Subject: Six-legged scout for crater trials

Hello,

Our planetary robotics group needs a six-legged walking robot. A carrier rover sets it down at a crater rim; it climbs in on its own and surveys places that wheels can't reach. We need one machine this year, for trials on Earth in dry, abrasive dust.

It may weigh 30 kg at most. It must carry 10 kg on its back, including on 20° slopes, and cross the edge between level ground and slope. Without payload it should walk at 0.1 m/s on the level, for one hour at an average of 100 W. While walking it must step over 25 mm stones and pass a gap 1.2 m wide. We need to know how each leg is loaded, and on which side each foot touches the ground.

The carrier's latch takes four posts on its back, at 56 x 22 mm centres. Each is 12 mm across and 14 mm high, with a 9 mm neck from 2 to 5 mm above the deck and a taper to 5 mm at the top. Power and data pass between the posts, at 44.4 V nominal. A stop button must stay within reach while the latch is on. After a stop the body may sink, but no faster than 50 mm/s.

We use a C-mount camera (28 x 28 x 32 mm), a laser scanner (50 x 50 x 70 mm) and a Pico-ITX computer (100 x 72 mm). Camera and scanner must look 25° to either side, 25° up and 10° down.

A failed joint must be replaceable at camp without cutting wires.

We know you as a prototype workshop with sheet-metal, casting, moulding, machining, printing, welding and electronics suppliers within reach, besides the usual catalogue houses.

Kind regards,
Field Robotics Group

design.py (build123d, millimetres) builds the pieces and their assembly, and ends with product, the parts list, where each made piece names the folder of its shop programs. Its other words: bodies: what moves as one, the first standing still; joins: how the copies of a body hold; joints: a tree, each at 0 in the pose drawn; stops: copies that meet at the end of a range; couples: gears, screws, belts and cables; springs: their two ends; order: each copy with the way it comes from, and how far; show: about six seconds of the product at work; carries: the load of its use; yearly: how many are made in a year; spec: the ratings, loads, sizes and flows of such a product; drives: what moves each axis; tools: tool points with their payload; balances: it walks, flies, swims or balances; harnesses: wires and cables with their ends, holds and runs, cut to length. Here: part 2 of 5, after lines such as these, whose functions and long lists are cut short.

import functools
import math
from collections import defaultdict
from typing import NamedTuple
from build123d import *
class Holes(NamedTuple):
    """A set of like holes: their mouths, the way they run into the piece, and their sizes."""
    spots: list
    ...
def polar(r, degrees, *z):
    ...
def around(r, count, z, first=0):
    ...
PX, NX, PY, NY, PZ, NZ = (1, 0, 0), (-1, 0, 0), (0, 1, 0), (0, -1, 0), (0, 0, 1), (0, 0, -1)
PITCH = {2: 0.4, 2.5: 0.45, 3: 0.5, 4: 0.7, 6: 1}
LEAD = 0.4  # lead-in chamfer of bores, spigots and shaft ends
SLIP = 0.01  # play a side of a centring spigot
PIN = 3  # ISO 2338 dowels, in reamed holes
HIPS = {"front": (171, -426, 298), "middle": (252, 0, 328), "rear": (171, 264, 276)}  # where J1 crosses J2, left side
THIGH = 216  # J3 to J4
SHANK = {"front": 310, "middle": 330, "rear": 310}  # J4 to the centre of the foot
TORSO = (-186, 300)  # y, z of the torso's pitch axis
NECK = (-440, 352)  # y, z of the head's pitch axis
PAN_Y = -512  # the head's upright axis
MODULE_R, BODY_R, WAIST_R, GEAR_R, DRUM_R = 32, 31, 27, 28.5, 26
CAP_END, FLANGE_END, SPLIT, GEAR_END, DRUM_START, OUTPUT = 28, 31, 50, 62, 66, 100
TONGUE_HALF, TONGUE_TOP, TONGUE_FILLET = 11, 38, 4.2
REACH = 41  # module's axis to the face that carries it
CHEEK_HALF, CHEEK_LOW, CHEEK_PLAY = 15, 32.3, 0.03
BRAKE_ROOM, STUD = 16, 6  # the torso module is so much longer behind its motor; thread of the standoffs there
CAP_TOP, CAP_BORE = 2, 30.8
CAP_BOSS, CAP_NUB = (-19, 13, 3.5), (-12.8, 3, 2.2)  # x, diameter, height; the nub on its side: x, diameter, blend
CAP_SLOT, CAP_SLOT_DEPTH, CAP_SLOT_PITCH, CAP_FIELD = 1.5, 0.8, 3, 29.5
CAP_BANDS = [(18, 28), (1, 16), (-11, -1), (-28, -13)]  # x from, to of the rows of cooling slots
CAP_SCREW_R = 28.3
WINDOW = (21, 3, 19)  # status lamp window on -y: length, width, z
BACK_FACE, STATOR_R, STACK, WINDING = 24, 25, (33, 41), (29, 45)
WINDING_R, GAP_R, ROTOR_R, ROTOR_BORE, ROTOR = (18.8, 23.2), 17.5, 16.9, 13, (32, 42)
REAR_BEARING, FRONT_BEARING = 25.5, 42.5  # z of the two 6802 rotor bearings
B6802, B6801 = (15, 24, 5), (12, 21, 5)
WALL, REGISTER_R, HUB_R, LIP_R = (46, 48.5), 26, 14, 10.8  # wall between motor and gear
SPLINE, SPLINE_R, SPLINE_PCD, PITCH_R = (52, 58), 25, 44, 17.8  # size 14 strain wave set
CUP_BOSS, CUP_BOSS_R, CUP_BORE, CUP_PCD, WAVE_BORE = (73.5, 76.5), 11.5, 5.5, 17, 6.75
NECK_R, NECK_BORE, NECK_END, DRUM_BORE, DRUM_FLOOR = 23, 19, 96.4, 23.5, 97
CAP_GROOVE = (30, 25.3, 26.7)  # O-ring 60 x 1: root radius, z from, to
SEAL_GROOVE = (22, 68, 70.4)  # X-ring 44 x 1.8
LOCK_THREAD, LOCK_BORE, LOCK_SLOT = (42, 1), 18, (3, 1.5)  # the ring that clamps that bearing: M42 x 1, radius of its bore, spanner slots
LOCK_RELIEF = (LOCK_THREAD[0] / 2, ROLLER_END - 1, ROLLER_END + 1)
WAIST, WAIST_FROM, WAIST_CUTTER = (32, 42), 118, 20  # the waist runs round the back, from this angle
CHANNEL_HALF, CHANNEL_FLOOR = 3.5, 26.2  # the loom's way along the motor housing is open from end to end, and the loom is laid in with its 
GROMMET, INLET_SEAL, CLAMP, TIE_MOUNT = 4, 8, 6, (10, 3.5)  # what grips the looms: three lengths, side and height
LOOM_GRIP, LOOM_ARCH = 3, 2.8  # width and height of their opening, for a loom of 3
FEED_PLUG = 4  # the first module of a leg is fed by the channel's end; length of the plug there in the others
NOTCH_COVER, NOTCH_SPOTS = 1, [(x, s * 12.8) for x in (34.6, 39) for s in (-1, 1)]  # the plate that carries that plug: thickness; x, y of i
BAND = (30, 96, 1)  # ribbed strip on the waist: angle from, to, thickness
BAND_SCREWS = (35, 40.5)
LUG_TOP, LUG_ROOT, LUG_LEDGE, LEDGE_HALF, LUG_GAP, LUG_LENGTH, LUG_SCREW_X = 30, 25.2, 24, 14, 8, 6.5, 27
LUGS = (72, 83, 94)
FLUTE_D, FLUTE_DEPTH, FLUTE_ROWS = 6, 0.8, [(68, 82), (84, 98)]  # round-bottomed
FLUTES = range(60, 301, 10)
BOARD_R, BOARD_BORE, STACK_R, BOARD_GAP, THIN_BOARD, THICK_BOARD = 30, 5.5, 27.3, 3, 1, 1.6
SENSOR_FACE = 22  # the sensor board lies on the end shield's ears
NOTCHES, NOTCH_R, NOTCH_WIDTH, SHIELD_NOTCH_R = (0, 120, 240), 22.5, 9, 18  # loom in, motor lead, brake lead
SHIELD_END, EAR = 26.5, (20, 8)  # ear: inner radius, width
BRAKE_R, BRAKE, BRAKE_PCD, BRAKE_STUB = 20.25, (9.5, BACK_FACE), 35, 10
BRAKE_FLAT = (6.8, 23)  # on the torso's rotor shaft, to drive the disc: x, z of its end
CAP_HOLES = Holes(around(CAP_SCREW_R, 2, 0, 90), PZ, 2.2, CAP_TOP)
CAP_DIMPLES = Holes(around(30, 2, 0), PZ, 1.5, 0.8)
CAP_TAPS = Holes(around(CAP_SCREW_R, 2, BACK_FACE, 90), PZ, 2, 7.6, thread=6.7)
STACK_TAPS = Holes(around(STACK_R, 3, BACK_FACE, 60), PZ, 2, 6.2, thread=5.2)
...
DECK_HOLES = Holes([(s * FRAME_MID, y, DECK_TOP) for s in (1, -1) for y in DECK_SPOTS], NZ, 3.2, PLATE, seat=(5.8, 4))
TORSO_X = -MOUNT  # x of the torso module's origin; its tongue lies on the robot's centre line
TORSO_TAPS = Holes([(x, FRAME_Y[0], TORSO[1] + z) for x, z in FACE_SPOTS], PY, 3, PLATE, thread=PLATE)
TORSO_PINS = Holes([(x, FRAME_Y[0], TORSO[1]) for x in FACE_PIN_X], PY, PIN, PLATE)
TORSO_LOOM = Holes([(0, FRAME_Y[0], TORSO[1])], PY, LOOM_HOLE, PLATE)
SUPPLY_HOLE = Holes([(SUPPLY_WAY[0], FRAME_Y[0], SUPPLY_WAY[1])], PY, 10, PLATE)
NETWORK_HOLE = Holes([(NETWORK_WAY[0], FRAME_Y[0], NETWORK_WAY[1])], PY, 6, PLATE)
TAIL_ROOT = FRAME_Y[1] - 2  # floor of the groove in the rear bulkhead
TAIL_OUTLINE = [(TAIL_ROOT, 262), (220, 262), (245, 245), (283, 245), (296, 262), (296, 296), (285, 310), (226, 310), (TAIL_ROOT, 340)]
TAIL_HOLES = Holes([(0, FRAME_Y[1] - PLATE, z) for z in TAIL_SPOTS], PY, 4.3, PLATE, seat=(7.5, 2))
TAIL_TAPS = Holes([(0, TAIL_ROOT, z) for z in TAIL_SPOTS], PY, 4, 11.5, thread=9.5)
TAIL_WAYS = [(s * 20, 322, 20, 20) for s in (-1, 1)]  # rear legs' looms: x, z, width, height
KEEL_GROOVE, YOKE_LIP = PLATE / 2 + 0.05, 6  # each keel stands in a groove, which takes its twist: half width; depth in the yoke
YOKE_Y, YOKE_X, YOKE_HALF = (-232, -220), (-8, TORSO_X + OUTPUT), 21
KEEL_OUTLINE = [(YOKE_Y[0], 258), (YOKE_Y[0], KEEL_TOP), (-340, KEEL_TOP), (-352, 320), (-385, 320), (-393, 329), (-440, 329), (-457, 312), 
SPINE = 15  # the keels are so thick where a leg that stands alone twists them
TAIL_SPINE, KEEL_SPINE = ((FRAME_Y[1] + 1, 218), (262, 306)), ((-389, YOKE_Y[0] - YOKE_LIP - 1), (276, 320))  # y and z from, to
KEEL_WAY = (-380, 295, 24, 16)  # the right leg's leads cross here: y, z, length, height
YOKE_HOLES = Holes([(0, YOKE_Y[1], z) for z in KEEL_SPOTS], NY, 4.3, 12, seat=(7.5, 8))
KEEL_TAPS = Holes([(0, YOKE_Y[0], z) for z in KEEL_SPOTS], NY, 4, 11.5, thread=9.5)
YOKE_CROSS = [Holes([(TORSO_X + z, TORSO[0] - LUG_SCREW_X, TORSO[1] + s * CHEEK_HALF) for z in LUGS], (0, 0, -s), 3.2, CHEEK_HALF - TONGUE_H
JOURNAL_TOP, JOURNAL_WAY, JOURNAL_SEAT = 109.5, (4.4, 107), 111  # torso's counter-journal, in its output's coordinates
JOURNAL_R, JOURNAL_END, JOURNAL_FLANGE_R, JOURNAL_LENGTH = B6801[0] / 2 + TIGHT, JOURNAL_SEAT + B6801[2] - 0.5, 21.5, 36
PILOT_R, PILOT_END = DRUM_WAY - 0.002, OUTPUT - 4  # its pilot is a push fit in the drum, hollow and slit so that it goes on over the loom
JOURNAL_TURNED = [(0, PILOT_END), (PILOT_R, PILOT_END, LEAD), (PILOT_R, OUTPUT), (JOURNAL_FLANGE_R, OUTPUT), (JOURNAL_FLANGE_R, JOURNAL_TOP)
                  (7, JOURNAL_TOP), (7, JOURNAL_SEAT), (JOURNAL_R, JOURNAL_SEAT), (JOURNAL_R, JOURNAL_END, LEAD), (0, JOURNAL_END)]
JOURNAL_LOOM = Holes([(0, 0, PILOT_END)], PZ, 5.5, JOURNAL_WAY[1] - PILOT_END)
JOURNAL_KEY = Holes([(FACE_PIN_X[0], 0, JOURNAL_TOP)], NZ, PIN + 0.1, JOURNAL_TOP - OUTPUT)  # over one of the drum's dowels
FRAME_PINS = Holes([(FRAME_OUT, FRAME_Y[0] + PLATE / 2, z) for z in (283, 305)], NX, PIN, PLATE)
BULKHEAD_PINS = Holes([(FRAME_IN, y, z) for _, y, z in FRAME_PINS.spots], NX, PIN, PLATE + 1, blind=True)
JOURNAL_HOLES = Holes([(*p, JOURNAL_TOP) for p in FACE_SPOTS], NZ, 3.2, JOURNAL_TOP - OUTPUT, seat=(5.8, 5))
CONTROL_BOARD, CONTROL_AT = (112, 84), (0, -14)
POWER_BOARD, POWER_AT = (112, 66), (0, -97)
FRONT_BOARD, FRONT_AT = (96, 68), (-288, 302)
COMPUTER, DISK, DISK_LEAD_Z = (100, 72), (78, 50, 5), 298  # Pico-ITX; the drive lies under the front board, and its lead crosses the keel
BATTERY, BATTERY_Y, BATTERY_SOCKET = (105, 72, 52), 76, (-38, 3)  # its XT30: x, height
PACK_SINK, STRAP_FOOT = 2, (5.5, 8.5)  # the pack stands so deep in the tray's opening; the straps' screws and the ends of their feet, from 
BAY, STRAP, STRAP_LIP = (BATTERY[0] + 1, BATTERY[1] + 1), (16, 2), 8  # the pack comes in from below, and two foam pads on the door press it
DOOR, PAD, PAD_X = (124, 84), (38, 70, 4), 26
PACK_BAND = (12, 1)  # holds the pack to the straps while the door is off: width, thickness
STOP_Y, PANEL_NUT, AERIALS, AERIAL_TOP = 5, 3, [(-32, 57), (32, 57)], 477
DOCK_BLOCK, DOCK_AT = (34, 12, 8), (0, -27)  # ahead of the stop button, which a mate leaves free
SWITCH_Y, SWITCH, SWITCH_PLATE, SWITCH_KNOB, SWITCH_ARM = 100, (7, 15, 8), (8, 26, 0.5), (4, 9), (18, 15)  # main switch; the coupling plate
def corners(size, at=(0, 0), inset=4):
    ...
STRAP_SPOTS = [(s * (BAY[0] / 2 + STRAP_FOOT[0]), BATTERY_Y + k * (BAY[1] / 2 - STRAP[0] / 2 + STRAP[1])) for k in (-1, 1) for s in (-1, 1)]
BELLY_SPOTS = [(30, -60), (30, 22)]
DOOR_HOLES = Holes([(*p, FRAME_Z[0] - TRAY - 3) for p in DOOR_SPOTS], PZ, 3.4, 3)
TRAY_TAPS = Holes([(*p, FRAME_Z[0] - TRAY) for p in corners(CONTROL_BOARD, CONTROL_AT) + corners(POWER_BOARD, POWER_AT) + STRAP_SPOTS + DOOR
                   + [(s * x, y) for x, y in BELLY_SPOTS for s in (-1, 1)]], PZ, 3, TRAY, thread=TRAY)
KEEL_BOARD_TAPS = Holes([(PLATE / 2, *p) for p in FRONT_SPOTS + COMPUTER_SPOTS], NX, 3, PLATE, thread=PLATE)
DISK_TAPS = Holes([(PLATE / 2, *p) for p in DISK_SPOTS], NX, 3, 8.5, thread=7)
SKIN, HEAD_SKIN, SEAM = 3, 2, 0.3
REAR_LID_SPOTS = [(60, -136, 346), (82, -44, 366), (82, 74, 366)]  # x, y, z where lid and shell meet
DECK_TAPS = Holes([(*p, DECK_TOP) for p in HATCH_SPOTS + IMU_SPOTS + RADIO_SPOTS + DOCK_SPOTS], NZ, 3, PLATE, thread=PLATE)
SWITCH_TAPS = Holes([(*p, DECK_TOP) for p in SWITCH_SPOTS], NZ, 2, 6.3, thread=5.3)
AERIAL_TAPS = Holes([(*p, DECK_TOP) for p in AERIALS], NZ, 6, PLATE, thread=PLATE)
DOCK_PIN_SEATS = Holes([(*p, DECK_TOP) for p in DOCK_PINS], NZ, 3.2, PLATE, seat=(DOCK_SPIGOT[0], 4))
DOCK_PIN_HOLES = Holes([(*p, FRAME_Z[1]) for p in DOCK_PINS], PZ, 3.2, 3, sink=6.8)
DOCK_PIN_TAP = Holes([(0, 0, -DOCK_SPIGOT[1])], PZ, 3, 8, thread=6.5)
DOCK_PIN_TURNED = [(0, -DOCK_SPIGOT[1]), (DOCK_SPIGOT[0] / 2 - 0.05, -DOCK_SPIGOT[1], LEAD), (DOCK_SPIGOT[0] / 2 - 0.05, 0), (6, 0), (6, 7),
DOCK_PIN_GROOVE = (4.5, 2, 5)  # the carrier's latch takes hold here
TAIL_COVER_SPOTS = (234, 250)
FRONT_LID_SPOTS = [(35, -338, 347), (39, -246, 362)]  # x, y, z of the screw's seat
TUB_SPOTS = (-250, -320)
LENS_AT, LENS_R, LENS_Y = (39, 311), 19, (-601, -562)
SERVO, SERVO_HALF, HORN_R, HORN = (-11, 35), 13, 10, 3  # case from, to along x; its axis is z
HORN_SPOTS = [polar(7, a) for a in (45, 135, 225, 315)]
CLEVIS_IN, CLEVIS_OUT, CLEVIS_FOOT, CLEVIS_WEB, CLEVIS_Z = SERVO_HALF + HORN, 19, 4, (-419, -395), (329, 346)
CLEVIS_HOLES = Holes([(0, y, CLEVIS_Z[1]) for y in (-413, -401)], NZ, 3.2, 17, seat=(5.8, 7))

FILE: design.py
CLEVIS_HORN = [Holes([(s * CLEVIS_OUT, NECK[0] + y, NECK[1] + z) for y, z in HORN_SPOTS], (-s, 0, 0), 2.2, 3) for s in (1, -1)]
CARRIER_TOP, CARRIER_PLATE, CARRIER_PAD, CARRIER_BACK = NECK[1] - SERVO_HALF - HORN, 3, 325, (-501, -496, 304)
CARRIER_PLAN = [(19, -496), (19, -503), (50, -526), (50, -554)]
SCANNER_AT, SCANNER, SCANNER_X, SCANNER_R = (-537, 300), 50, (-57, -16, 13), 20
CAMERA = 28
SENSOR_SPOTS = [(-44, -540), (-24, -540), (LENS_AT[0] - 7, -546), (LENS_AT[0] + 7, -546)]
CARRIER_HOLES = Holes([(*p, CARRIER_TOP) for p in SENSOR_SPOTS], NZ, 3.2, CARRIER_TOP - CARRIER_PAD, seat=(5.8, 7))
CARRIER_HORN = Holes([(x, PAN_Y + y, CARRIER_TOP - CARRIER_PLATE) for x, y in HORN_SPOTS], PZ, 2.2, CARRIER_PLATE)
HEAD_SPOTS = [(12, 310), (12, 326)]
CARRIER_TAPS = Holes([(s * x, CARRIER_BACK[1], z) for x, z in HEAD_SPOTS for s in (1, -1)], NY, 3, 5, thread=5)
CROWN_TAPS = Holes([(s * 21.5, -533.5, CARRIER_TOP) for s in (1, -1)], NZ, 2.5, 6.5, thread=5)
HEAD_LOOM_Z = 290


# ---- Features that many pieces share; each works on the part being built

def chamfered(outline):
    """The corners of an outline, with its chamfers worked out."""
    points = []
    for before, (r, z, *c), after in zip(outline[-1:] + outline, outline, outline[1:] + outline[:1]):
        for other in (before, after) if c else ():
            far = math.dist((r, z), other[:2])
            points.append((r + (other[0] - r) * c[0] / far, z + (other[1] - z) * c[0] / far))
        if not c:
            points.append((r, z))
    return points


def outline_of(points, mode=Mode.ADD):
    """Adds a polygon to the sketch, whichever way round its points run."""
    area = sum(a[0] * b[1] - a[1] * b[0] for a, b in zip(points, points[1:] + points[:1]))
    Polygon(*(points if area > 0 else points[::-1]), align=None, mode=mode)


def turn(outline, mode=Mode.ADD):
    with BuildSketch(Plane.XZ) as half:
        outline_of(chamfered(outline))
    revolve(half.sketch, Axis.Z, mode=mode)


def ring(inner, outer, z0, z1, mode=Mode.ADD):
    turn([(inner, z0), (outer, z0), (outer, z1), (inner, z1)], mode)


def block(x, y, z, mode=Mode.ADD):
    """A box between these limits; a single number stands for plus and minus."""
    spans = [sorted(v) if isinstance(v, tuple) else (-v, v) for v in (x, y, z)]
    with Locations(tuple((a + b) / 2 for a, b in spans)):
        Box(*(b - a for a, b in spans), mode=mode)


def prism(points, plane, start, end, mode=Mode.ADD, rounded=0):
    """A polygon on the plane, extruded between two offsets from it."""
    with BuildSketch(plane.offset(start)) as face:
        outline_of(points)
        if rounded:
            fillet(face.vertices(), rounded)
    extrude(face.sketch, end - start, dir=plane.z_dir, mode=mode)


def windows(spots, plane, start, end, radius, mode=Mode.SUBTRACT):
    """Rounded rectangles (u, v, length, height) between two offsets from the plane."""
    with BuildSketch(plane.offset(start)) as faces:
        for u, v, length, height in spots:
            with Locations((u, v)):
                RectangleRounded(length, height, radius)
    extrude(faces.sketch, end - start, dir=plane.z_dir, mode=mode)


def slots(lines, width, plane, start, end, mode=Mode.SUBTRACT):
    """Round-ended slots, each from one centre to the other."""
    with BuildSketch(plane.offset(start)) as faces:
        for a, b in lines:
            with Locations(((a[0] + b[0]) / 2, (a[1] + b[1]) / 2)):
                SlotCenterToCenter(math.dist(a, b), width, rotation=math.degrees(math.atan2(b[1] - a[1], b[0] - a[0])))
    extrude(faces.sketch, end - start, dir=plane.z_dir, mode=mode)


def pegs(spots, way, d, length, mode=Mode.ADD):
    with Locations(*[Plane(spot, z_dir=way) for spot in spots]):
        Cylinder(d / 2, length, align=(Align.CENTER, Align.CENTER, Align.MIN), mode=mode)


def drill(*sets):
    for holes in sets:
        pegs(holes.spots, holes.way, holes.d - (PITCH[holes.d] if holes.thread else 0), holes.depth, Mode.SUBTRACT)
        for d, depth in ((holes.d, holes.thread), holes.seat):
            if depth:
                pegs(holes.spots, holes.way, d, depth, Mode.SUBTRACT)
        if holes.blind:
            with Locations(*[Plane(spot, z_dir=holes.way).offset(holes.depth) for spot in holes.spots]):
                Cone(holes.d / 2, 0, 0.3 * holes.d, align=(Align.CENTER, Align.CENTER, Align.MIN), mode=Mode.SUBTRACT)
        if holes.sink:
            with Locations(*[Plane(spot, z_dir=holes.way) for spot in holes.spots]):
                Cone(holes.sink / 2, 1, holes.sink / 2 - 1, align=(Align.CENTER, Align.CENTER, Align.MIN), mode=Mode.SUBTRACT)


def mirrored(half, axis=0):
    """A closed outline from the half that has the given coordinate positive."""
    return half + [(-u, v) if axis == 0 else (u, -v) for u, v in reversed(half)]


def gem(hull, wall=0):
    """The faceted body of a hull, or the room inside its wall."""
    side, section, corner_facets = hull
    facets = [((0, *a), (0, *b), (1, *a)) for a, b in zip(side, side[1:] + side[:1])]
    paired = [((a[0], 0, a[1]), (b[0], 0, b[1]), (a[0], 1, a[1])) for a, b in zip(section, section[1:])] + corner_facets
    facets += paired + [[(-x, y, z) for x, y, z in facet] for facet in paired]
    middle = Vector(0, *((min(v) + max(v)) / 2 for v in zip(*side)))
    body = Solid.make_box(600, 600, 600, Plane(middle - Vector(300, 300, 300)))
    for facet in facets:
        a, b, c = map(Vector, facet)
        out = (b - a).cross(c - a).normalized()
        out = out if out.dot(a - middle) > 0 else -out
        body = body.split(Plane(a - out * wall, z_dir=out), keep=Keep.BOTTOM)
    return body


# ---- Joint module

def cap_slots():
    """Centre lines of the cooling slots in the cap's top."""
    lines = []
    for k in range(-8, 9):
        y = k * CAP_SLOT_PITCH
        edge = math.sqrt(CAP_FIELD ** 2 - y * y)
        for start, end in CAP_BANDS:
            start, end = max(start, -edge) + CAP_SLOT / 2, min(end, edge) - CAP_SLOT / 2
            at_boss = start < CAP_BOSS[0] < end and abs(y) < CAP_BOSS[1] / 2 + CAP_SLOT
            if end - start > 1 and abs(k) != 6 and not at_boss:
                lines.append(((start, y), (end, y)))
    return lines


WINDOW_LINE = [((-(WINDOW[0] - WINDOW[1]) / 2, WINDOW[2]), ((WINDOW[0] - WINDOW[1]) / 2, WINDOW[2]))]


def make_cap(longer=0):
    with BuildPart() as cap:
        turn(cap_outline(longer))
        block(MODULE_R, MODULE_R, (-CAP_BOSS[2], 0), Mode.SUBTRACT)
        with BuildSketch() as boss:
            for x, d, _ in (CAP_BOSS, CAP_NUB):
                with Locations((x, 0)):
                    Circle(d / 2)
            fillet([v for v in boss.vertices() if abs(v.Y) > 0.1], CAP_NUB[2])
        extrude(amount=CAP_BOSS[2], dir=NZ)
        slots(cap_slots(), CAP_SLOT, Plane.XY, 0, CAP_SLOT_DEPTH)
        slots(WINDOW_LINE, WINDOW[1], Plane.XZ, 25, MODULE_R + 1)
        drill(CAP_HOLES, CAP_DIMPLES)
    return cap.part


def make_torso_cap():
    return make_cap(BRAKE_ROOM)


def make_lamp_window():
    with BuildPart() as pane:
        ring(CAP_BORE, MODULE_R, WINDOW[2] - WINDOW[1], WINDOW[2] + WINDOW[1])
        slots(WINDOW_LINE, WINDOW[1] - 0.1, Plane.XZ, 25, MODULE_R + 1, Mode.INTERSECT)
    return pane.part


def trim_to_tongue(radius, z0, z1):
    """Cuts a turned collar down to a barrel with the link tongue on +x."""
    with BuildSketch() as barrel:
        Circle(radius)
        Rectangle(TONGUE_TOP, 2 * TONGUE_HALF, align=(Align.MIN, Align.CENTER))
        chamfer(barrel.vertices().group_by(Axis.X)[-1], 0.5)
        fillet([v for v in barrel.vertices() if 0 < v.X < radius], TONGUE_FILLET)
    with BuildSketch(Plane.XY.offset(z0)) as waste:
        Circle(45)
        add(barrel.sketch, mode=Mode.SUBTRACT)
    extrude(waste.sketch, z1 - z0, mode=Mode.SUBTRACT)


def make_motor_housing():
    with BuildPart() as housing:
        turn(MOTOR_TURNED)
        trim_to_tongue(BODY_R, FLANGE_END, SPLIT)
        ring(CAP_GROOVE[0], MODULE_R, *CAP_GROOVE[1:], Mode.SUBTRACT)
        ring(HUB_R, 24, FRONT_BEARING, WALL[0], Mode.SUBTRACT)  # room for the end windings
        with BuildSketch(Plane.XY.offset(WAIST[0])):
            path = Edge.make_circle(WAIST_R + WAIST_CUTTER / 2, start_angle=WAIST_FROM, end_angle=360 - WAIST_FROM)
            SlotArc(path, WAIST_CUTTER)
        extrude(amount=WAIST[1] - WAIST[0], dir=PZ, mode=Mode.SUBTRACT)
        block((CHANNEL_FLOOR, TONGUE_TOP), CHANNEL_HALF, (BACK_FACE, SPLIT), Mode.SUBTRACT)
        drill(CAP_TAPS, STACK_TAPS, FLANGE_TAPS, *MOTOR_CROSS, *BAND_TAPS, *STEADY_TAPS, *HOUSING_DIMPLES)
    return housing.part


def make_gear_housing():
    with BuildPart() as housing:
        turn(GEAR_TURNED)
        trim_to_tongue(BODY_R, SPLIT, SPLIT + FLANGE_HOLES.depth)
        trim_to_tongue(GEAR_R, SPLIT + FLANGE_HOLES.depth, GEAR_END)
        pegs(FLANGE_HOLES.spots, PZ, SCALLOP, GEAR_END - SPLIT, Mode.SUBTRACT)
        ring(SEAL_GROOVE[0], DRUM_BORE, *SEAL_GROOVE[1:], Mode.SUBTRACT)
        ring(NECK_BORE, *LOCK_RELIEF[:2], NECK_END, Mode.SUBTRACT)
        drill(FLANGE_HOLES, SPLINE_TAPS, *GEAR_CROSS)
    return housing.part


def make_lock_ring():
    with BuildPart() as lock:
        turn(LOCK_TURNED)
        slots([(polar(-NECK_R, a), polar(NECK_R, a)) for a in (0, 90)], LOCK_SLOT[0], Plane.XY, NECK_END - LOCK_SLOT[1], NECK_END)
    return lock.part


def rubber_arch(plane, width, height, length):
    """A rubber arch that is set over a loom where it lies in a channel."""
    with BuildPart() as arch:
        with BuildSketch(plane):
            Rectangle(width, height, align=(Align.CENTER, Align.MIN))
            SlotOverall(2 * LOOM_ARCH, LOOM_GRIP, rotation=90, mode=Mode.SUBTRACT)
        extrude(amount=length)
    return arch.part


def make_inlet_seal():
    """Grips the loom, and fills its channel up to the root of the groove, so that the cap's O-ring runs over it"""
    return rubber_arch(Plane((CHANNEL_FLOOR, 0, BACK_FACE), x_dir=NY, z_dir=PZ), 2 * CHANNEL_HALF, CAP_GROOVE[0] - CHANNEL_FLOOR, INLET_SEAL)


def make_feed_plug():
    with BuildPart() as plug:
        block((CAP_GROOVE[0], TONGUE_TOP), CHANNEL_HALF, (NOTCH_FACE, NOTCH_FACE + FEED_PLUG))
    return plug.part


def make_notch_cover():
    with BuildPart() as cover:
        windows([((CHEEK_LOW + REACH) / 2, 0, REACH - CHEEK_LOW, 2 * CHEEK_HALF)], Plane.XY, NOTCH_FACE - NOTCH_COVER, NOTCH_FACE, CHEEK_ROUND, Mode.ADD)
        drill(NOTCH_HOLES)
    return cover.part


def make_end_shield():
    with BuildPart() as shield:
        turn(SHIELD_TURNED)
        with BuildSketch(Plane.XY.offset(SENSOR_FACE)):  # three ears are left of the rim
            Circle(MODULE_R)
            with PolarLocations(STACK_R, 3, 60):
                Rectangle(20, EAR[1], mode=Mode.SUBTRACT)
        extrude(amount=BACK_FACE - SENSOR_FACE, mode=Mode.SUBTRACT)
        slots([(polar(SHIELD_NOTCH_R + NOTCH_WIDTH / 2, a), polar(MODULE_R, a)) for a in NOTCHES], NOTCH_WIDTH, Plane.XY, BACK_FACE, SHIELD_END)
        drill(SHIELD_HOLES, BRAKE_TAPS)
    return shield.part


def make_rotor_shaft(longer=0):
    with BuildPart() as shaft:
        turn(rotor_shaft_outline(longer))
        if longer:
            block((BRAKE_FLAT[0], HUB_R), HUB_R, (0, BRAKE_FLAT[1]), Mode.SUBTRACT)
    return shaft.part


def make_torso_rotor_shaft():
    return make_rotor_shaft(BRAKE_STUB)


def make_hollow_shaft(longer=0):
    """Its flange clamps the flexspline; the tube shields the loom and takes the output's angle back to the sensor."""
    with BuildPart() as shaft:
        turn(hollow_shaft_outline(longer))
        drill(TUBE_TAPS, TUBE_PINS)
    return shaft.part


def make_torso_hollow_shaft():
    return make_hollow_shaft(BRAKE_ROOM)


def make_output_hub():
    with BuildPart() as hub:
        turn(HUB_TURNED)
        drill(HUB_HOLES, HUB_PINS)
    return hub.part


def make_output_drum():
    flank = math.degrees(math.atan2(LEDGE_HALF, LUG_LEDGE) + math.acos(DRUM_R / math.hypot(LEDGE_HALF, LUG_LEDGE)))
    with BuildPart() as drum:
        turn(DRUM_TURNED)
        with BuildSketch(Plane.XY.offset(DRUM_START)):
            Circle(DRUM_R)
            outline_of(mirrored([(LUG_TOP, TONGUE_HALF), (LUG_LEDGE, TONGUE_HALF), (LUG_LEDGE, LEDGE_HALF), polar(DRUM_R, flank)], 1))
        extrude(amount=OUTPUT - DRUM_START, mode=Mode.INTERSECT)
        with BuildSketch(Plane.YZ.offset(LUG_ROOT)):  # two rows of three lugs
            with Locations((0, LUGS[1])):
                Rectangle(40, 40)
            with Locations(*[(s * (LUG_GAP / 2 + 5), z) for s in (-1, 1) for z in LUGS]):
                Rectangle(10, LUG_LENGTH, mode=Mode.SUBTRACT)
        extrude(amount=10, mode=Mode.SUBTRACT)
        for start, end in FLUTE_ROWS:
            pegs([polar(DRUM_R + FLUTE_D / 2 - FLUTE_DEPTH, a, start) for a in FLUTES], PZ, FLUTE_D, end - start, Mode.SUBTRACT)
        drill(OUTPUT_HOLES, DRUM_PINS, FACE_TAPS, FACE_PINS, *LUG_TAPS)
    return drum.part


def make_waist_band():
    start, end, thick = BAND
    z0, z1 = sum(BAND_SCREWS) / 2 - 6, sum(BAND_SCREWS) / 2 + 6
    with BuildPart() as band:
        ring(BODY_R, BODY_R + thick, z0, z1)
        prism([(0, 0), polar(50, start), polar(50, end)], Plane.XY, z0, z1, Mode.INTERSECT)
        with Locations((0, 0, (z0 + z1) / 2)):
            with PolarLocations(BODY_R + thick, 9, start + 3, 49.5):
                Box(1, 1.5, z1 - z0 - 1)
        drill(BAND_HOLES[0])
    return band.part


def round_board(thickness, *holes):
    with BuildPart() as board:
        ring(BOARD_BORE, BOARD_R, 0, thickness)
        slots([(polar(NOTCH_R + NOTCH_WIDTH / 2, a), polar(40, a)) for a in NOTCHES], NOTCH_WIDTH, Plane.XY, 0, thickness)
        slots([(polar(CAP_SCREW_R, a), polar(40, a)) for a in (90, 270)], 3, Plane.XY, 0, thickness)
        drill(Holes(around(STACK_R, 3, 0, 60), PZ, 2.2, thickness), *holes)
    return board.part


def make_driver_board():
    return round_board(THICK_BOARD, LOOM_TIE_HOLES)


def make_logic_board():
    return round_board(THIN_BOARD)


def make_sensor_board():
    return round_board(THIN_BOARD)


def make_stator_stack():
    with BuildPart() as stack:
        turn([(GAP_R, STACK[0]), (STATOR_R, STACK[0]), (STATOR_R, STACK[1], 0.3), (GAP_R, STACK[1])])
        with Locations((0, 0, sum(STACK) / 2)):
            with PolarLocations(GAP_R, 18):
                Box(2.4, 1.2, STACK[1] - STACK[0], mode=Mode.SUBTRACT)
    return stack.part


def make_stator_windings():
    inner, outer = WINDING_R  # the end turns only; the copper in the slots counts with the stack
    with BuildPart() as windings:
        for face, end in zip(STACK, WINDING):
            turn([(inner, face), (outer, face), (outer, end, 1), (inner, end, 1)])
    return windings.part


def make_magnet_rotor():
    with BuildPart() as rotor:
        ring(ROTOR_BORE, ROTOR_R, *ROTOR)
        with Locations((0, 0, sum(ROTOR) / 2)):
            with PolarLocations(ROTOR_R, 20):
                Box(3, 0.5, ROTOR[1] - ROTOR[0], mode=Mode.SUBTRACT)
    return rotor.part


def make_circular_spline():
    with BuildPart() as spline:
        turn([(PITCH_R, SPLINE[0]), (SPLINE_R, SPLINE[0]), (SPLINE_R, SPLINE[1], 0.5), (PITCH_R, SPLINE[1])])
        drill(SPLINE_HOLES)
    return spline.part


def make_flexspline():
    r, low, high = PITCH_R - 0.15, *CUP_BOSS
    with BuildPart() as cup:
        turn([(CUP_BORE, high), (CUP_BOSS_R, high), (CUP_BOSS_R, high - 0.3), (r, high - 0.3, 1.5), (r, SPLINE[0]), (r - 0.6, SPLINE[0]),
              (r - 0.6, high - 0.9, 1.2), (CUP_BOSS_R, high - 0.9), (CUP_BOSS_R, low), (CUP_BORE, low, LEAD)])
        drill(Holes(TUBE_TAPS.spots, PZ, 4.5, high - low), Holes(TUBE_PINS.spots, PZ, PIN, high - low))
    return cup.part


def make_wave_generator():
    low, high = SPLINE
    with BuildPart() as cam:
        turn([(WAVE_BORE, low, 0.3), (PITCH_R - 0.8, low), (PITCH_R - 0.8, high, 0.5), (12.5, high), (12.5, high - 2), (9, high - 2), (9, high), (WAVE_BORE, high)])
    return cam.part


def make_inner_ring(size, land):
    bore, _, width = size
    with BuildPart() as race:
        turn([(bore / 2, 0, 0.3), (land / 2, 0), (land / 2, width), (bore / 2, width, 0.3)])
    return race.part


def make_outer_ring(size, land):
    _, outside, width = size
    with BuildPart() as race:
        turn([(land / 2 + 0.05, 0), (outside / 2, 0, 0.3), (outside / 2, width, 0.3), (land / 2 + 0.05, width)])
    return race.part


def make_plain_ring(bore, outside, length):
    with BuildPart() as sleeve:
        ring(bore / 2, outside / 2, 0, length)
    return sleeve.part


def make_output_seal():
    root, start, end = SEAL_GROOVE
    middle = (start + end) / 2
    with BuildPart() as seal:
        turn([(root, middle - 0.9), (root + 0.9, middle - 0.6), (root + 1.8, middle - 0.9), (root + 1.5, middle), (root + 1.8, middle + 0.9),
              (root + 0.9, middle + 0.6), (root, middle + 0.9), (root + 0.3, middle)])
    return seal.part


def make_cap_o_ring():
    with BuildPart() as seal:
        Torus(CAP_GROOVE[0] + 0.5, 0.5)
    return seal.part


def make_brake_body():
    with BuildPart() as brake:
        turn([(10, BRAKE[0]), (BRAKE_R, BRAKE[0], 0.5), (BRAKE_R, BRAKE[1], 0.5), (10, BRAKE[1]), (10, 22.5), (15, 22.5), (15, 20), (10, 20)])
        drill(BRAKE_HOLES)
    return brake.part


def make_brake_disc():
    with BuildPart() as disc:
        turn([(7.52, 16), (9.5, 16), (9.5, 20.1), (14.5, 20.1), (14.5, 22.4), (7.52, 22.4)])
        block((BRAKE_FLAT[0] + CHEEK_PLAY, 8), 4, (16, 22.4))
    return disc.part


# ---- Leg

def make_force_cell():
    """Six-axis force-torque sensor: a bolted ring, three gauged beams and a hub."""
    with BuildPart() as cell:
        turn(CELL_TURNED)
        ring(CELL_HUB, CELL_BORE, CELL_HUB_BACK, CELL_BEAM_BACK, Mode.SUBTRACT)
        with BuildSketch(Plane.XY.offset(CELL_BEAM_BACK)):
            for a in (0, 120, 240):  # three curved slots leave the beams
                SlotArc(Edge.make_circle((CELL_HUB + CELL_BORE) / 2, start_angle=a - CELL_SLOT[1], end_angle=a + CELL_SLOT[1]), CELL_SLOT[0])
        extrude(amount=CELL[1] - CELL_BEAM_BACK, dir=PZ, mode=Mode.SUBTRACT)
        block((CELL_HUB + 2, CELL_R), CELL_NOTCH / 2, (CELL[0], CELL[0] + CELL_NOTCH), Mode.SUBTRACT)
        drill(CELL_TAPS, CELL_KEY, CELL_HOLES, CELL_PINS, CELL_BOARD_TAPS)
    return cell.part

def make_force_board():
    with BuildPart() as board:
        ring(0, CELL_BOARD_R, 0, THIN_BOARD)
        drill(Holes([(*p, 0) for p in CELL_BOARD_SPOTS], PZ, 2.2, THIN_BOARD), GAUGE_HOLES)
    return board.part


def make_strain_gauge():
    """A silicon half bridge along each edge of a beam, with one grid at either end, where the beam bends most."""
    with BuildPart() as gauge:
        block((CELL_HUB + 0.2, CELL_BORE - 0.4), 3, (CELL_BEAM_BACK - 0.3, CELL_BEAM_BACK))
        with Locations(((CELL_HUB + CELL_BORE) / 2, 0, CELL_BEAM_BACK - 0.3)):
            with GridLocations(5, 5, 2, 2):
                Box(1, 0.5, 0.2)
        pegs([(*p, CELL_BEAM_BACK) for p in GAUGE_LEADS], NZ, 0.25, CELL_BEAM_BACK - CELL_HUB_BACK + THIN_BOARD + 1)  # leads, as trimmed
    return gauge.part


def make_hip_cradle():
    width, low, high = CRADLE_WINDOW
    with BuildPart() as cradle:
        with BuildSketch(Plane.XY.offset(CRADLE_BASE[0])) as section:
            Circle(CRADLE_R)
            Rectangle(RAIL_TOP, 2 * CHEEK_HALF, align=(Align.MIN, Align.CENTER))
            Rectangle(2 * CRADLE_RIB[1], 2 * CRADLE_RIB[0] + 8)
            fillet([v for v in section.vertices() if abs(math.hypot(v.X, v.Y) - CRADLE_R) < 0.01], TONGUE_FILLET)
            Rectangle(100, 2 * CRADLE_RIB[0], mode=Mode.INTERSECT)
        extrude(amount=GEAR_END - CRADLE_BASE[0])
        ring(0, CRADLE_BORE, CRADLE_BASE[1], GEAR_END, Mode.SUBTRACT)
        block((-40, CRADLE_WING), 40, (CRADLE_END, GEAR_END), Mode.SUBTRACT)
        windows([(0, CAP_END - 1 + 25, 2 * (TONGUE_HALF + CHEEK_PLAY), 50)], Plane.YZ, 20, RAIL_TOP, 3.2)
        block((RAIL_WAY[1], RAIL_TOP), RAIL_WAY[0] / 2, (CRADLE_BASE[0], CAP_END), Mode.SUBTRACT)
        windows([(0, (low + high) / 2, width, high - low)], Plane.YZ, -40, -10, 3.2)
        ring(0, CELL_PILOT[0], *CRADLE_BASE, Mode.SUBTRACT)
        drill(CRADLE_HOLES, CELL_KEY._replace(way=PZ), RAIL_TAPS, *CRADLE_CROSS, *STEADY_HOLES)
    return cradle.part


def make_rail_lid():
    with BuildPart() as lid:
        windows([(0, (CRADLE_BASE[0] + GEAR_END) / 2, 2 * CHEEK_HALF, GEAR_END - CRADLE_BASE[0])], Plane.YZ, RAIL_TOP, RAIL_TOP + RAIL_LID, 1, Mode.ADD)
        drill(RAIL_LID_HOLES)
    return lid.part


def make_hip_connector():
    top = OUTPUT + REACH - CHEEK_LOW
    with BuildPart() as saddle:
        windows([(0, 0, CONNECTOR_LENGTH, 2 * CHEEK_HALF)], Plane.XY, OUTPUT, top, CHEEK_ROUND, Mode.ADD)
        block(CONNECTOR_LENGTH, TONGUE_HALF + CHEEK_PLAY, (CONNECTOR_FLOOR, top), Mode.SUBTRACT)
        drill(CONNECTOR_HOLES, CONNECTOR_PINS, CONNECTOR_LOOM, CONNECTOR_TAPS, *CONNECTOR_CROSS)
    return saddle.part


def duct_plan(end, z0, z1):
    with BuildSketch(Plane.XY.offset(z0)) as plan:
        outline_of(mirrored([(DUCT[0], DUCT_HALF), (end, DUCT_HALF)], 1))
        fillet(plan.vertices().group_by(Axis.X)[0], DUCT_ROUND)
    extrude(plan.sketch, z1 - z0)


def make_cable_duct():
    with BuildPart() as duct:
        duct_plan(DUCT[1], OUTPUT, DUCT_TOP)
        slots([((0, 0), (DUCT[1], 0))], DUCT_WAY, Plane.XY, OUTPUT, DUCT_TOP)
        drill(DUCT_HOLES)
    return duct.part


def make_loom_clamp():
    """Grips the loom at the duct's end, and keeps dust out of the hollow shaft"""
    return rubber_arch(Plane((DUCT[1] - CLAMP, 0, OUTPUT), x_dir=PY, z_dir=PX), DUCT_WAY, DUCT_TOP - OUTPUT, CLAMP)


def make_hip_lid():
    with BuildPart() as lid:
        duct_plan(HIP_LID_END, DUCT_TOP, DUCT_TOP + LID)
        chamfer(lid.edges().group_by(Axis.Z)[-1], 0.8)
        drill(DUCT_LID_HOLES)
    return lid.part


def thigh_slots(rows):
    return [((x + THIGH_SLOT / 2, v), (x + THIGH_BAY - THIGH_SLOT / 2, v)) for x in THIGH_BAYS for v in rows]


def make_thigh():
    fork_end, half = THIGH - CHEEK_LOW, CONNECTOR_LENGTH / 2
    with BuildPart() as thigh:
        with BuildSketch(Plane.XZ) as side:
            outline_of([(LUG_LEDGE, DRUM_START), (SADDLE_BACK, DRUM_START), (SADDLE_BACK, GUSSET[0]), (GUSSET[1], BEAM_LOW), (FORK, BEAM_LOW), (FORK, BEAM_MID - half),
                        (fork_end, BEAM_MID - half), (fork_end, BEAM_MID + half), (FORK, BEAM_MID + half), (FORK, DUCT_TOP), (DUCT[1], DUCT_TOP), (DUCT[1], OUTPUT), (LUG_LEDGE, OUTPUT)])
            fillet([v for v in side.vertices() if v.X >= FORK and abs(abs(v.Y - BEAM_MID) - half) < 0.01], CHEEK_ROUND)
            fillet([v for v in side.vertices() if abs(v.Y - GUSSET[0]) < 0.01 or abs(v.X - GUSSET[1]) < 0.01], 6.5)
        extrude(amount=CHEEK_HALF, both=True)
        for s in (-1, 1):
            block((SADDLE_BACK, FORK), (s * BEAM_HALF, s * CHEEK_HALF), (DRUM_START, DUCT_TOP), Mode.SUBTRACT)
            slots(thigh_slots(SIDE_SLOTS) + GUSSET_SLOTS, THIGH_SLOT, Plane.XZ, s * (BEAM_HALF - SLOT_DEPTH), s * BEAM_HALF)
        slots(thigh_slots(BACK_SLOTS), THIGH_SLOT, Plane.XY, BEAM_LOW, BEAM_LOW + SLOT_DEPTH)
        for a, b in RAMP_SLOTS:  # an end mill that runs down a slope leaves a round floor
            ends = [Vector(end) + Vector(0, 0, SLOT_DEPTH) for end in (a, b)]
            prism([(end.X, end.Z) for end in ends] + [(end.X, DRUM_START) for end in ends[::-1]], Plane.XZ, -a[1] - THIGH_SLOT / 2, -a[1] + THIGH_SLOT / 2, Mode.SUBTRACT)
            pegs(ends, NZ, THIGH_SLOT - 0.02, 5, Mode.SUBTRACT)
            with BuildSketch(Plane(ends[0])) as floor:
                Circle(THIGH_SLOT / 2 - 0.02)
            extrude(floor.sketch, math.dist(a, b), dir=(ends[1] - ends[0]).normalized(), mode=Mode.SUBTRACT)
        block((0, LUG_TOP), TONGUE_HALF + CHEEK_PLAY, (DRUM_START, DUCT_TOP), Mode.SUBTRACT)
        block((THIGH - TONGUE_TOP, THIGH), TONGUE_HALF + CHEEK_PLAY, (DRUM_START, 130), Mode.SUBTRACT)
        width, height, corner = LOOM_WINDOW
        slots([((LUG_LEDGE, 0), (CHANNEL_END - PLUG_BAY / 2, 0))], BEAM_CHANNEL, Plane.XY, BEAM_WAY, DUCT_TOP)
        windows([(CHANNEL_END - PLUG_BAY / 2, 0, PLUG_BAY, PLUG_BAY)], Plane.XY, BEAM_WAY, DUCT_TOP, corner)
        windows([(0, FORK_WAY, width, height)], Plane.YZ, CHANNEL_END - PLUG_BAY / 2, THIGH - TONGUE_TOP, corner)
        drill(THIGH_TAPS, FORK_TAPS, *SADDLE_HOLES, *FORK_HOLES)
    return thigh.part


def make_thigh_lid():
    with BuildPart() as lid:
        windows([((HIP_LID_END + FORK) / 2, 0, FORK - HIP_LID_END - 1, 2 * BEAM_HALF)], Plane.XY, DUCT_TOP, DUCT_TOP + THIGH_LID, 1, Mode.ADD)
        drill(THIGH_LID_HOLES)
    return lid.part


def box_half(x):
    """Half the shank box's width at x."""
    return BOX_HALF[0] + (BOX_HALF[1] - BOX_HALF[0]) * (x - BOX_TAPER) / (BOX[1] - BOX_TAPER)


ALONG_SHANK = Location(Plane((0, 0, SHANK_Z), x_dir=PZ, z_dir=PX))  # the spring leg's coordinates in those of J4's output
BOX_STEP = [(LUG_LEDGE, 16.3), (22.8, 16.3), (22.8, 18.5)]  # follows the flank of the drum
BOX_PLAN = [(BOX[0], 18.5), (BOX[0], BOX_HALF[0]), (BOX_TAPER, BOX_HALF[0]), (BOX[1], BOX_HALF[1])]


def point(frame, spot):
    return tuple((frame * Pos(*spot)).position)


def heading(frame, way):
    return tuple(Vector(point(frame, way)) - frame.position)


def moved(holes, frame):
    return holes._replace(spots=[point(frame, p) for p in holes.spots], way=heading(frame, holes.way))


SPIGOT_TAPS = [moved(holes, ALONG_SHANK) for holes in LEG_TAPS]


def make_shank_box():
    with BuildPart() as box:
        prism(mirrored([(LUG_TOP, TONGUE_HALF + CHEEK_PLAY), (LUG_LEDGE, TONGUE_HALF + CHEEK_PLAY), *BOX_STEP, *BOX_PLAN], 1), Plane.XY, DRUM_START, OUTPUT)
        for z in ((a + b) / 2 for a, b in zip(LUGS, LUGS[1:])):
            block((BOX[0], BOX_STEP[-1][0]), BOX_HALF[0], (z - BOX_NOTCH / 2, z + BOX_NOTCH / 2), Mode.SUBTRACT)
        with BuildSketch(Plane.XY.offset(SHANK_BOARD_Z)) as room:
            outline_of(mirrored([(x, box_half(x) - BOX_WALL) for x in BOX_ROOM], 1))
            with Locations(*COVER_SPOTS):
                Rectangle(7, 7, mode=Mode.SUBTRACT)
            fillet([v for v in room.vertices() if v.X in BOX_ROOM or abs(abs(v.Y) + BOX_WALL - box_half(v.X)) < 0.01], 3.1)
        extrude(amount=OUTPUT - SHANK_BOARD_Z, mode=Mode.SUBTRACT)
        windows([(SHANK_BOARD_X, 0, 26, 28)], Plane.XY, BOX_FLOOR, SHANK_BOARD_Z, 4.2)
        pegs([(BOX[1], 0, SHANK_Z)], PX, 2 * (SPIGOT_R - 0.02), SPIGOT_END - BOX[1])
        chamfer(box.edges().group_by(Axis.X)[-1], LEAD)
        windows([(0, SHANK_Z, GUIDE_SEAT, GUIDE_SEAT)], Plane.YZ, GUIDE_SPAN[0], SPIGOT_END, GUIDE_ROUND)
        pegs([(GUIDE_SPAN[0], 0, SHANK_Z)], NX, GUIDE - 2 * GUIDE_WALL, 6, Mode.SUBTRACT)
        slots([((BOX_SLOTS[0], y), (BOX_SLOTS[1], y)) for y in BOX_BACK_SLOTS], THIGH_SLOT, Plane.XY, DRUM_START, DRUM_START + SLOT_DEPTH)
        for s in (-1, 1):
            a, b = (Vector(x, s * box_half(x), 0) for x in BOX_SLOTS)
            face = Plane(a, x_dir=b - a, z_dir=(b - a).cross(Vector(PZ)))
            slots([((0, z), ((b - a).length, z)) for z in BOX_SIDE_SLOTS], THIGH_SLOT, face, -SLOT_DEPTH, SLOT_DEPTH)
        drill(COVER_TAPS, SHANK_BOARD_TAPS, *BOX_HOLES, *SPIGOT_TAPS)
    return box.part


def make_knee_cover():
    top = DUCT_TOP + LID
    with BuildPart() as cover:
        prism(mirrored([(DUCT[1] + 0.3, BOX_HALF[0]), *BOX_PLAN[2:]], 1), Plane.XY, OUTPUT, OUTPUT + LID, rounded=2)
        slots([((HOOD[1] + 2, y), (BOX_SLOTS[1] - 5 * (abs(y) > 9), y)) for y in range(-12, 13, 4)], THIGH_SLOT, Plane.XY, OUTPUT + LID - SLOT_DEPTH, OUTPUT + LID)
        duct_plan(HOOD[0], DUCT_TOP, top)
        prism([(DUCT[1] + 0.3, OUTPUT), (DUCT[1] + 0.3, top), (HOOD[0], top), (HOOD[1] - 3, top - 3), (HOOD[1], OUTPUT + LID), (HOOD[1], OUTPUT)], Plane.XZ, -DUCT_HALF, DUCT_HALF)
        prism([(DUCT[1], OUTPUT), (DUCT[1], DUCT_TOP), (HOOD[0], DUCT_TOP), (HOOD[1] - 4.5, top - 4.5), (HOOD[1] - 2, OUTPUT + 1), (HOOD[1] - 2, OUTPUT)],
              Plane.XZ, LID - DUCT_HALF, DUCT_HALF - LID, Mode.SUBTRACT)
        drill(DUCT_LID_HOLES, COVER_HOLES)
    return cover.part


def plain_board(size, thickness, spots, hole):
    with BuildPart() as board:
        windows([(0, 0, *size)], Plane.XY, 0, thickness, 3, Mode.ADD)
        drill(Holes([(*p, 0) for p in spots], PZ, hole, thickness))
    return board.part


def make_shank_supply_board():
    return plain_board(SHANK_BOARD, THIN_BOARD, SHANK_BOARD_SPOTS, 2.2)


def make_shank_logic_board():
    return make_shank_supply_board()


def make_shank_analogue_board():
    return make_shank_supply_board()


def make_spring_housing():
    with BuildPart() as tube:
        turn(LEG_TURNED)
        drill(*LEG_HOLES)
    return tube.part


def make_guide_bush():
    with BuildPart() as bush:
        turn(BUSH_TURNED)
    return bush.part


def make_piston_bush():
    with BuildPart() as bush:
        turn(SLIDER_TURNED)
        windows([(0, 0, GUIDE_WAY, GUIDE_WAY)], Plane.XY, *SLIDER, GUIDE_ROUND)
        drill(RIDER_HOLE)
    return bush.part


def make_cable_tube():
    with BuildPart() as tube:
        windows([(0, 0, GUIDE, GUIDE)], Plane.XY, *GUIDE_SPAN, GUIDE_ROUND, Mode.ADD)
        windows([(0, 0, GUIDE - 2 * GUIDE_WALL, GUIDE - 2 * GUIDE_WALL)], Plane.XY, *GUIDE_SPAN, GUIDE_ROUND - GUIDE_WALL)
    return tube.part


EYE_HOLE = Holes([(EYE_FLOOR, 0, EYE_Z)], NX, 6, 3.5)


def rod_holes(shank):
    return [moved(holes, Pos(0, 0, shank)) for holes in ROD_HOLES + ROD_DIMPLES * (shank == SHANK["middle"])]


def make_piston(shank=SHANK["front"]):
    with BuildPart() as piston:
        turn(piston_outline(shank))
        block((EYE_FLOOR, LEG_R), LEG_R, (EYE_Z - EYE[1] / 2 - 0.2, EYE_Z + EYE[1] / 2 + 0.2), Mode.SUBTRACT)
        drill(EYE_HOLE, DOWEL_SEAT, *rod_holes(shank))
    return piston.part


def make_long_piston():
    return make_piston(SHANK["middle"])


def make_travel_sensor():
    with BuildPart() as eye:
        block((EYE_FLOOR, EYE_FLOOR + 1), EYE[0] / 2, (EYE_Z - EYE[1] / 2, EYE_Z + EYE[1] / 2))
        block((EYE_FLOOR, EYE_FLOOR + EYE[2]), 3, (EYE_Z - 3, EYE_Z + 3))
    return eye.part


def make_leg_spring():
    return make_plain_ring(SPRING["outer"] - 2 * SPRING["wire"], SPRING["outer"], SPRING["fitted_length"])


def square_off(side, z0, z1):
    """Cuts four flats, with the corners on x and y."""
    with BuildSketch(Plane.XY.offset(z0)) as waste:
        Circle(side)
        Rectangle(side, side, rotation=45, mode=Mode.SUBTRACT)
    extrude(waste.sketch, z1 - z0, mode=Mode.SUBTRACT)


def make_foot_flange():
    with BuildPart() as flange:
        turn(FLANGE_TURNED)
        square_off(FLANGE_SIDE, FLANGE_TOP, SOLE_TOP)
        drill(FOOT_HOLES, *STEM_TAPS)
    return flange.part


def make_claw_collar():
    with BuildPart() as collar:
        turn(COLLAR_TURNED)
        square_off(COLLAR_FLATS, FLANGE_TOP - COLLAR_BLOCK, FLANGE_TOP)
        drill(*COLLAR_HOLES)
    return collar.part


def make_claw_washer():
    return make_plain_ring(*CLAW_WASHER)


def make_claw_knob():
    (bore, outside, thick), (count, d, depth) = CLAW_KNOB, KNOB_FLUTES
    with BuildPart() as knob:
        ring(bore / 2, outside / 2, 0, thick)
        pegs(around((outside + d) / 2 - depth, count, 0), PZ, d, thick, Mode.SUBTRACT)
    return knob.part


def make_foot_core():
    with BuildPart() as core:
        turn(CORE_TURNED)
        drill(FOOT_TAPS)
    return core.part


SOLE_BED = CORE_END + THIN_BOARD  # its rim and ribs are bonded to the foot board here
SOLE_HOLLOW = [(0, SOLE_TOP), (CORE_R, SOLE_TOP), (CORE_R, CORE_END), (FOOT_BOARD_R + 0.3, CORE_END), (FOOT_BOARD_R + 0.3, SOLE_BED), (0, SOLE_BED)]


def make_foot_sole(plugs=()):
    """Four sealed cells, one over each pressure sensor, tell on which side the ground squeezes it. They are zeroed while the foot swings."""
    with BuildPart() as sole:
        Sphere(FOOT_R)
        turn([(CORE_R, -SOLE_SEAM[1] / 2), (FOOT_R - 0.1, -SOLE_SEAM[1] / 2), (FOOT_R + SOLE_SEAM[0], 0), (FOOT_R - 0.1, SOLE_SEAM[1] / 2), (CORE_R, SOLE_SEAM[1] / 2)])
        for angle in plugs:
            pegs([(0, 0, 0)], polar(1, angle, 0), CLAW_PLUG[0], FOOT_R + CLAW_PLUG[1])
        block(FOOT_R, FOOT_R, (-FOOT_R, SOLE_TOP), Mode.SUBTRACT)
        turn(SOLE_HOLLOW, Mode.SUBTRACT)
        with BuildSketch(Plane.XY.offset(SOLE_BED)) as cells:
            Circle(SOLE_ROOM[0])
            for angle in (0, 90):
                Rectangle(2 * FOOT_R, SOLE_RIB, rotation=angle, mode=Mode.SUBTRACT)
            fillet(cells.vertices(), 0.5)
        extrude(amount=SOLE_ROOM[1] - SOLE_BED, mode=Mode.SUBTRACT)
    return sole.part


def make_front_sole():
    return make_foot_sole(CLAW_PLUG[2])


def make_foot_board():
    return make_plain_ring(0, 2 * FOOT_BOARD_R, THIN_BOARD)


# ---- Frames

def hip_frame(row, side):
    """J1's housing: its axis points outward, its tongue along the body."""
    x, y, z = HIPS[row]
    s = 1 if side == "left" else -1
    return Location(Plane((s * (x - REACH - OUTPUT), y, z), x_dir=NY if row == "rear" else PY, z_dir=(s, 0, 0)))


def cell_taps(row, sides, x, way):
    return Holes([(x, *point(hip_frame(row, side), p)[1:]) for side in sides for p in CELL_HOLES.spots], way, 3, PLATE, thread=PLATE)


def cell_pins(row, x, way):
    return Holes([(x, *point(hip_frame(row, "left"), p)[1:]) for p in CELL_PINS.spots], way, PIN, PLATE)


SIDE_PINS = {s: cell_pins("middle", s * FRAME_OUT, (-s, 0, 0)) for s in (1, -1)}
# The torso's counter-bearing floats in its seat, and the floor is relieved under the inner ring
JOURNAL_BORE = Holes([(FRAME_IN, *TORSO)], PX, 18, PLATE - 1, seat=(B6801[1] + 2 * SLIP, TORSO_X + JOURNAL_SEAT + B6801[2] + 0.5 - FRAME_IN))


def side_frame_holes(s):
    return [SIDE_HOLES[s < 0], cell_taps("middle", ["left" if s > 0 else "right"], s * FRAME_OUT, (-s, 0, 0)),
            Holes([(s * FRAME_MID, y, FRAME_Z[0]) for y in TRAY_SPOTS], PZ, 3, 8.5, thread=7), Holes([(s * FRAME_MID, y, FRAME_Z[1]) for y in DECK_SPOTS], NZ, 3, 8.5, thread=7)]


def side_frame(s):
    with BuildPart() as frame:
        with BuildSketch(Plane.YZ.offset(s * FRAME_IN)) as side:
            outline_of(SIDE_OUTLINE)
            if s > 0:  # the arm that carries the torso's counter-bearing
                with Locations(TORSO):
                    Circle(NOSE_TOP - TORSO[1])
                    Rectangle(SIDE_Y[0] - TORSO[0], 2 * (NOSE_TOP - TORSO[1]), align=(Align.MIN, Align.CENTER))
                fillet([v for v in side.vertices() if abs(v.X - SIDE_Y[0]) < 0.01 and v.Y > FRAME_Z[0] + 1], 6)
        extrude(amount=s * PLATE)
        windows(SIDE_WINDOWS + [(*HIPS["middle"][1:], 28, 28)], Plane.YZ, -FRAME_OUT, FRAME_OUT, 10)
        if s > 0:
            drill(JOURNAL_BORE, FRAME_PINS)
        drill(SIDE_PINS[s], *side_frame_holes(s))
    return frame.part


def make_left_frame():
    return side_frame(1)


def make_right_frame():
    return side_frame(-1)


def make_front_bulkhead():
    with BuildPart() as wall:
        block(FRAME_IN, (FRAME_Y[0], FRAME_Y[0] + PLATE), (FRAME_Z[0], NOSE_TOP))
        drill(TORSO_TAPS, TORSO_PINS, TORSO_LOOM, SUPPLY_HOLE, NETWORK_HOLE, BULKHEAD_PINS, *BULKHEAD_TAPS["front"])
    return wall.part


def make_rear_bulkhead():
    with BuildPart() as wall:
        block(FRAME_IN, (FRAME_Y[1] - PLATE, FRAME_Y[1]), (FRAME_Z[0], TAIL_TOP))
        windows(TAIL_WAYS, Plane.XZ, 0, -FRAME_Y[1], 6)
        block(KEEL_GROOVE, (TAIL_ROOT, FRAME_Y[1]), (FRAME_Z[0], TAIL_TOP), Mode.SUBTRACT)
        drill(TAIL_HOLES, *BULKHEAD_TAPS["rear"])
    return wall.part


TAIL_KEEL_HOLES = [cell_taps("rear", ("left", "right"), PLATE / 2, NX), TAIL_TAPS, Holes([(0, y, 310) for y in TAIL_COVER_SPOTS], NZ, 3, 8.5, thread=7)]
FRONT_KEEL_HOLES = [cell_taps("front", ("left", "right"), PLATE / 2, NX), KEEL_BOARD_TAPS, DISK_TAPS, KEEL_TAPS, Holes([(0, y, 258) for y in TUB_SPOTS], PZ, 3, 7.3, thread=6),
                    Holes([(0, y, CLEVIS_Z[0]) for _, y, _ in CLEVIS_HOLES.spots], NZ, 3, 8, thread=6.8)]
KEEL_PINS = {row: cell_pins(row, PLATE / 2, NX) for row in ("front", "rear")}


def make_tail_keel():
    with BuildPart() as keel:
        prism(TAIL_OUTLINE, Plane.YZ, -PLATE / 2, PLATE / 2)
        block(SPINE / 2, *TAIL_SPINE)
        drill(KEEL_PINS["rear"], *TAIL_KEEL_HOLES)
    return keel.part


def make_front_keel():
    with BuildPart() as keel:
        prism(KEEL_OUTLINE, Plane.YZ, -PLATE / 2, PLATE / 2)
        block((PLATE / 2 - SPINE, 0), *KEEL_SPINE)
        windows([(FRONT_AT[0], DISK_LEAD_Z, 24, 18), KEEL_WAY], Plane.YZ, -SPINE, SPINE, 6)
        drill(KEEL_PINS["front"], *FRONT_KEEL_HOLES)
    return keel.part


def make_floor_tray():
    with BuildPart() as tray:
        windows([(0, sum(FRAME_Y) / 2, 2 * FRAME_OUT + 2, FRAME_Y[1] - FRAME_Y[0])], Plane.XY, FRAME_Z[0] - TRAY, FRAME_Z[0], 6, Mode.ADD)
        windows([(0, BATTERY_Y, BAY[0] + 3, BAY[1] + 3)], Plane.XY, FRAME_Z[0] - TRAY, FRAME_Z[0], 5.5)
        drill(TRAY_HOLES, TRAY_TAPS)
    return tray.part


def make_battery_door():
    with BuildPart() as door:
        windows([(0, BATTERY_Y, *DOOR)], Plane.XY, FRAME_Z[0] - TRAY - DOOR_HOLES.depth, FRAME_Z[0] - TRAY, 4, Mode.ADD)
        drill(DOOR_HOLES)
    return door.part


def make_battery_pad():
    with BuildPart() as pad:
        block(PAD[0] / 2, PAD[1] / 2, (0, PAD[2]))
    return pad.part


def make_battery_band():
    width, thick = PACK_BAND
    pack, lip = BATTERY[1] / 2, BAY[1] / 2 + STRAP[1]
    inside = mirrored([(pack - 2, 0), (pack, 2), (lip, BATTERY[2] - STRAP_LIP), (lip, BATTERY[2] + STRAP[1])])
    with BuildPart() as band:
        with BuildSketch(Plane.YZ):
            outline_of(inside)
            offset(amount=thick)
            outline_of(inside, Mode.SUBTRACT)
        extrude(amount=width / 2, both=True)
    return band.part

def make_coupling_plate():
    """The back coupling, by which the carrier rover lifts the robot."""
    with BuildPart() as deck:
        half, arm = FRAME_OUT + 1, SWITCH_ARM[0] / 2
        prism(mirrored([(half, DECK_Y[0]), (half, DECK_Y[1]), (arm, DECK_Y[1]), (arm, SWITCH_Y + SWITCH_ARM[1])]), Plane.XY, FRAME_Z[1], DECK_TOP, rounded=4)
        pegs([(0, STOP_Y, DECK_TOP)], NZ, 16.2, PLATE, Mode.SUBTRACT)  # IEC 60947-5-1, 16 mm
        windows([(*DOCK_AT, 16, 9), (0, SWITCH_Y, SWITCH[0] + 3, SWITCH[1] + 2)], Plane.XY, FRAME_Z[1], DECK_TOP, 3.2)
        drill(DECK_HOLES, DECK_TAPS, SWITCH_TAPS, AERIAL_TAPS, DOCK_PIN_SEATS, DOCK_PIN_HOLES)
    return deck.part


def make_docking_pin():
    with BuildPart() as pin:
        turn(DOCK_PIN_TURNED)
        ring(DOCK_PIN_GROOVE[0], 7, *DOCK_PIN_GROOVE[1:], Mode.SUBTRACT)
        drill(DOCK_PIN_TAP)
    return pin.part


RISER = HIPS["middle"][0] - REACH - OUTPUT + CELL[0] - FRAME_OUT
RISER_TURNED = [(CELL_BORE, CELL[0] - RISER, LEAD), (CELL_R, CELL[0] - RISER, LEAD), (CELL_R, CELL[0], LEAD), (CELL_BORE, CELL[0], LEAD)]
RISER_HOLES = Holes([(x, y, CELL[0]) for x, y, _ in CELL_HOLES.spots], NZ, 3.2, RISER)
RISER_PINS = Holes(CELL_PINS.spots, NZ, PIN, RISER)


def make_hip_riser():
    with BuildPart() as riser:
        turn(RISER_TURNED)
        drill(RISER_HOLES, RISER_PINS)
    return riser.part


def make_torso_yoke():
    y, z = TORSO
    with BuildPart() as yoke:
        block(YOKE_X, YOKE_Y, (z - YOKE_HALF, z + YOKE_HALF))
        block((TORSO_X + DRUM_START, YOKE_X[1]), (YOKE_Y[1], y - LUG_LEDGE), (z - CHEEK_HALF, z + CHEEK_HALF))
        block(YOKE_X, (y - LUG_TOP, y), (z - TONGUE_HALF - CHEEK_PLAY, z + TONGUE_HALF + CHEEK_PLAY), Mode.SUBTRACT)
        for s in (-1, 1):
            block((s * KEEL_GROOVE, s * -YOKE_X[0]), (YOKE_Y[0] - YOKE_LIP, YOKE_Y[0]), (z - YOKE_HALF, z + YOKE_HALF))
        drill(YOKE_HOLES, *YOKE_CROSS)
    return yoke.part


def make_torso_journal():
    with BuildPart() as journal:
        turn(JOURNAL_TURNED)
        windows([(0, 0, JOURNAL_LENGTH, 2 * DUCT_HALF)], Plane.XY, PILOT_END, JOURNAL_END, DUCT_ROUND, Mode.INTERSECT)
        block((0, JOURNAL_FLANGE_R), JOURNAL_WAY[0] / 2, (PILOT_END, JOURNAL_WAY[1]), Mode.SUBTRACT)
        drill(JOURNAL_LOOM, JOURNAL_HOLES, JOURNAL_KEY)
    return journal.part


def make_battery_strap():
    half, high, (width, wall) = BAY[0] / 2, BATTERY[2] - PACK_SINK, STRAP
    with BuildPart() as strap:
        prism(mirrored([(half + wall, high + wall), (half + wall, 4), (half + STRAP_FOOT[1], 4), (half + STRAP_FOOT[1], 0)]), Plane.XZ, -width / 2, width / 2)
        block(half, width, (0, high), Mode.SUBTRACT)
        block(half, (width / 2 - wall, width / 2), (high - STRAP_LIP, high))  # lip over the pack's end
        drill(Holes([(x, 0, 4) for x, _ in STRAP_SPOTS[:2]], NZ, 3.4, 4))
    return strap.part


def make_control_board():
    return plain_board(CONTROL_BOARD, THICK_BOARD, corners(CONTROL_BOARD), 3.2)


def make_power_board():
    return plain_board(POWER_BOARD, THICK_BOARD, corners(POWER_BOARD), 3.2)


def make_front_board():
    return plain_board(FRONT_BOARD, THICK_BOARD, corners(FRONT_BOARD), 3.2)


# ---- Covers

def paired(spots):
    return [(s * x, *rest) for x, *rest in spots for s in (1, -1)]


REAR_LID_HOLES = Holes([(x, y, z + 20) for x, y, z in paired(REAR_LID_SPOTS)], NZ, 3.4, 20, seat=(7, 15))
FRONT_LID_HOLES = Holes([(x, y, z + 20) for x, y, z in paired(FRONT_LID_SPOTS)], NZ, 3.4, 25, seat=(11, 20))
BELLY_HOLES = Holes([(x, y, FRAME_Z[0] - TRAY - SKIN) for x, y in paired(BELLY_SPOTS)], PZ, 3.4, SKIN)
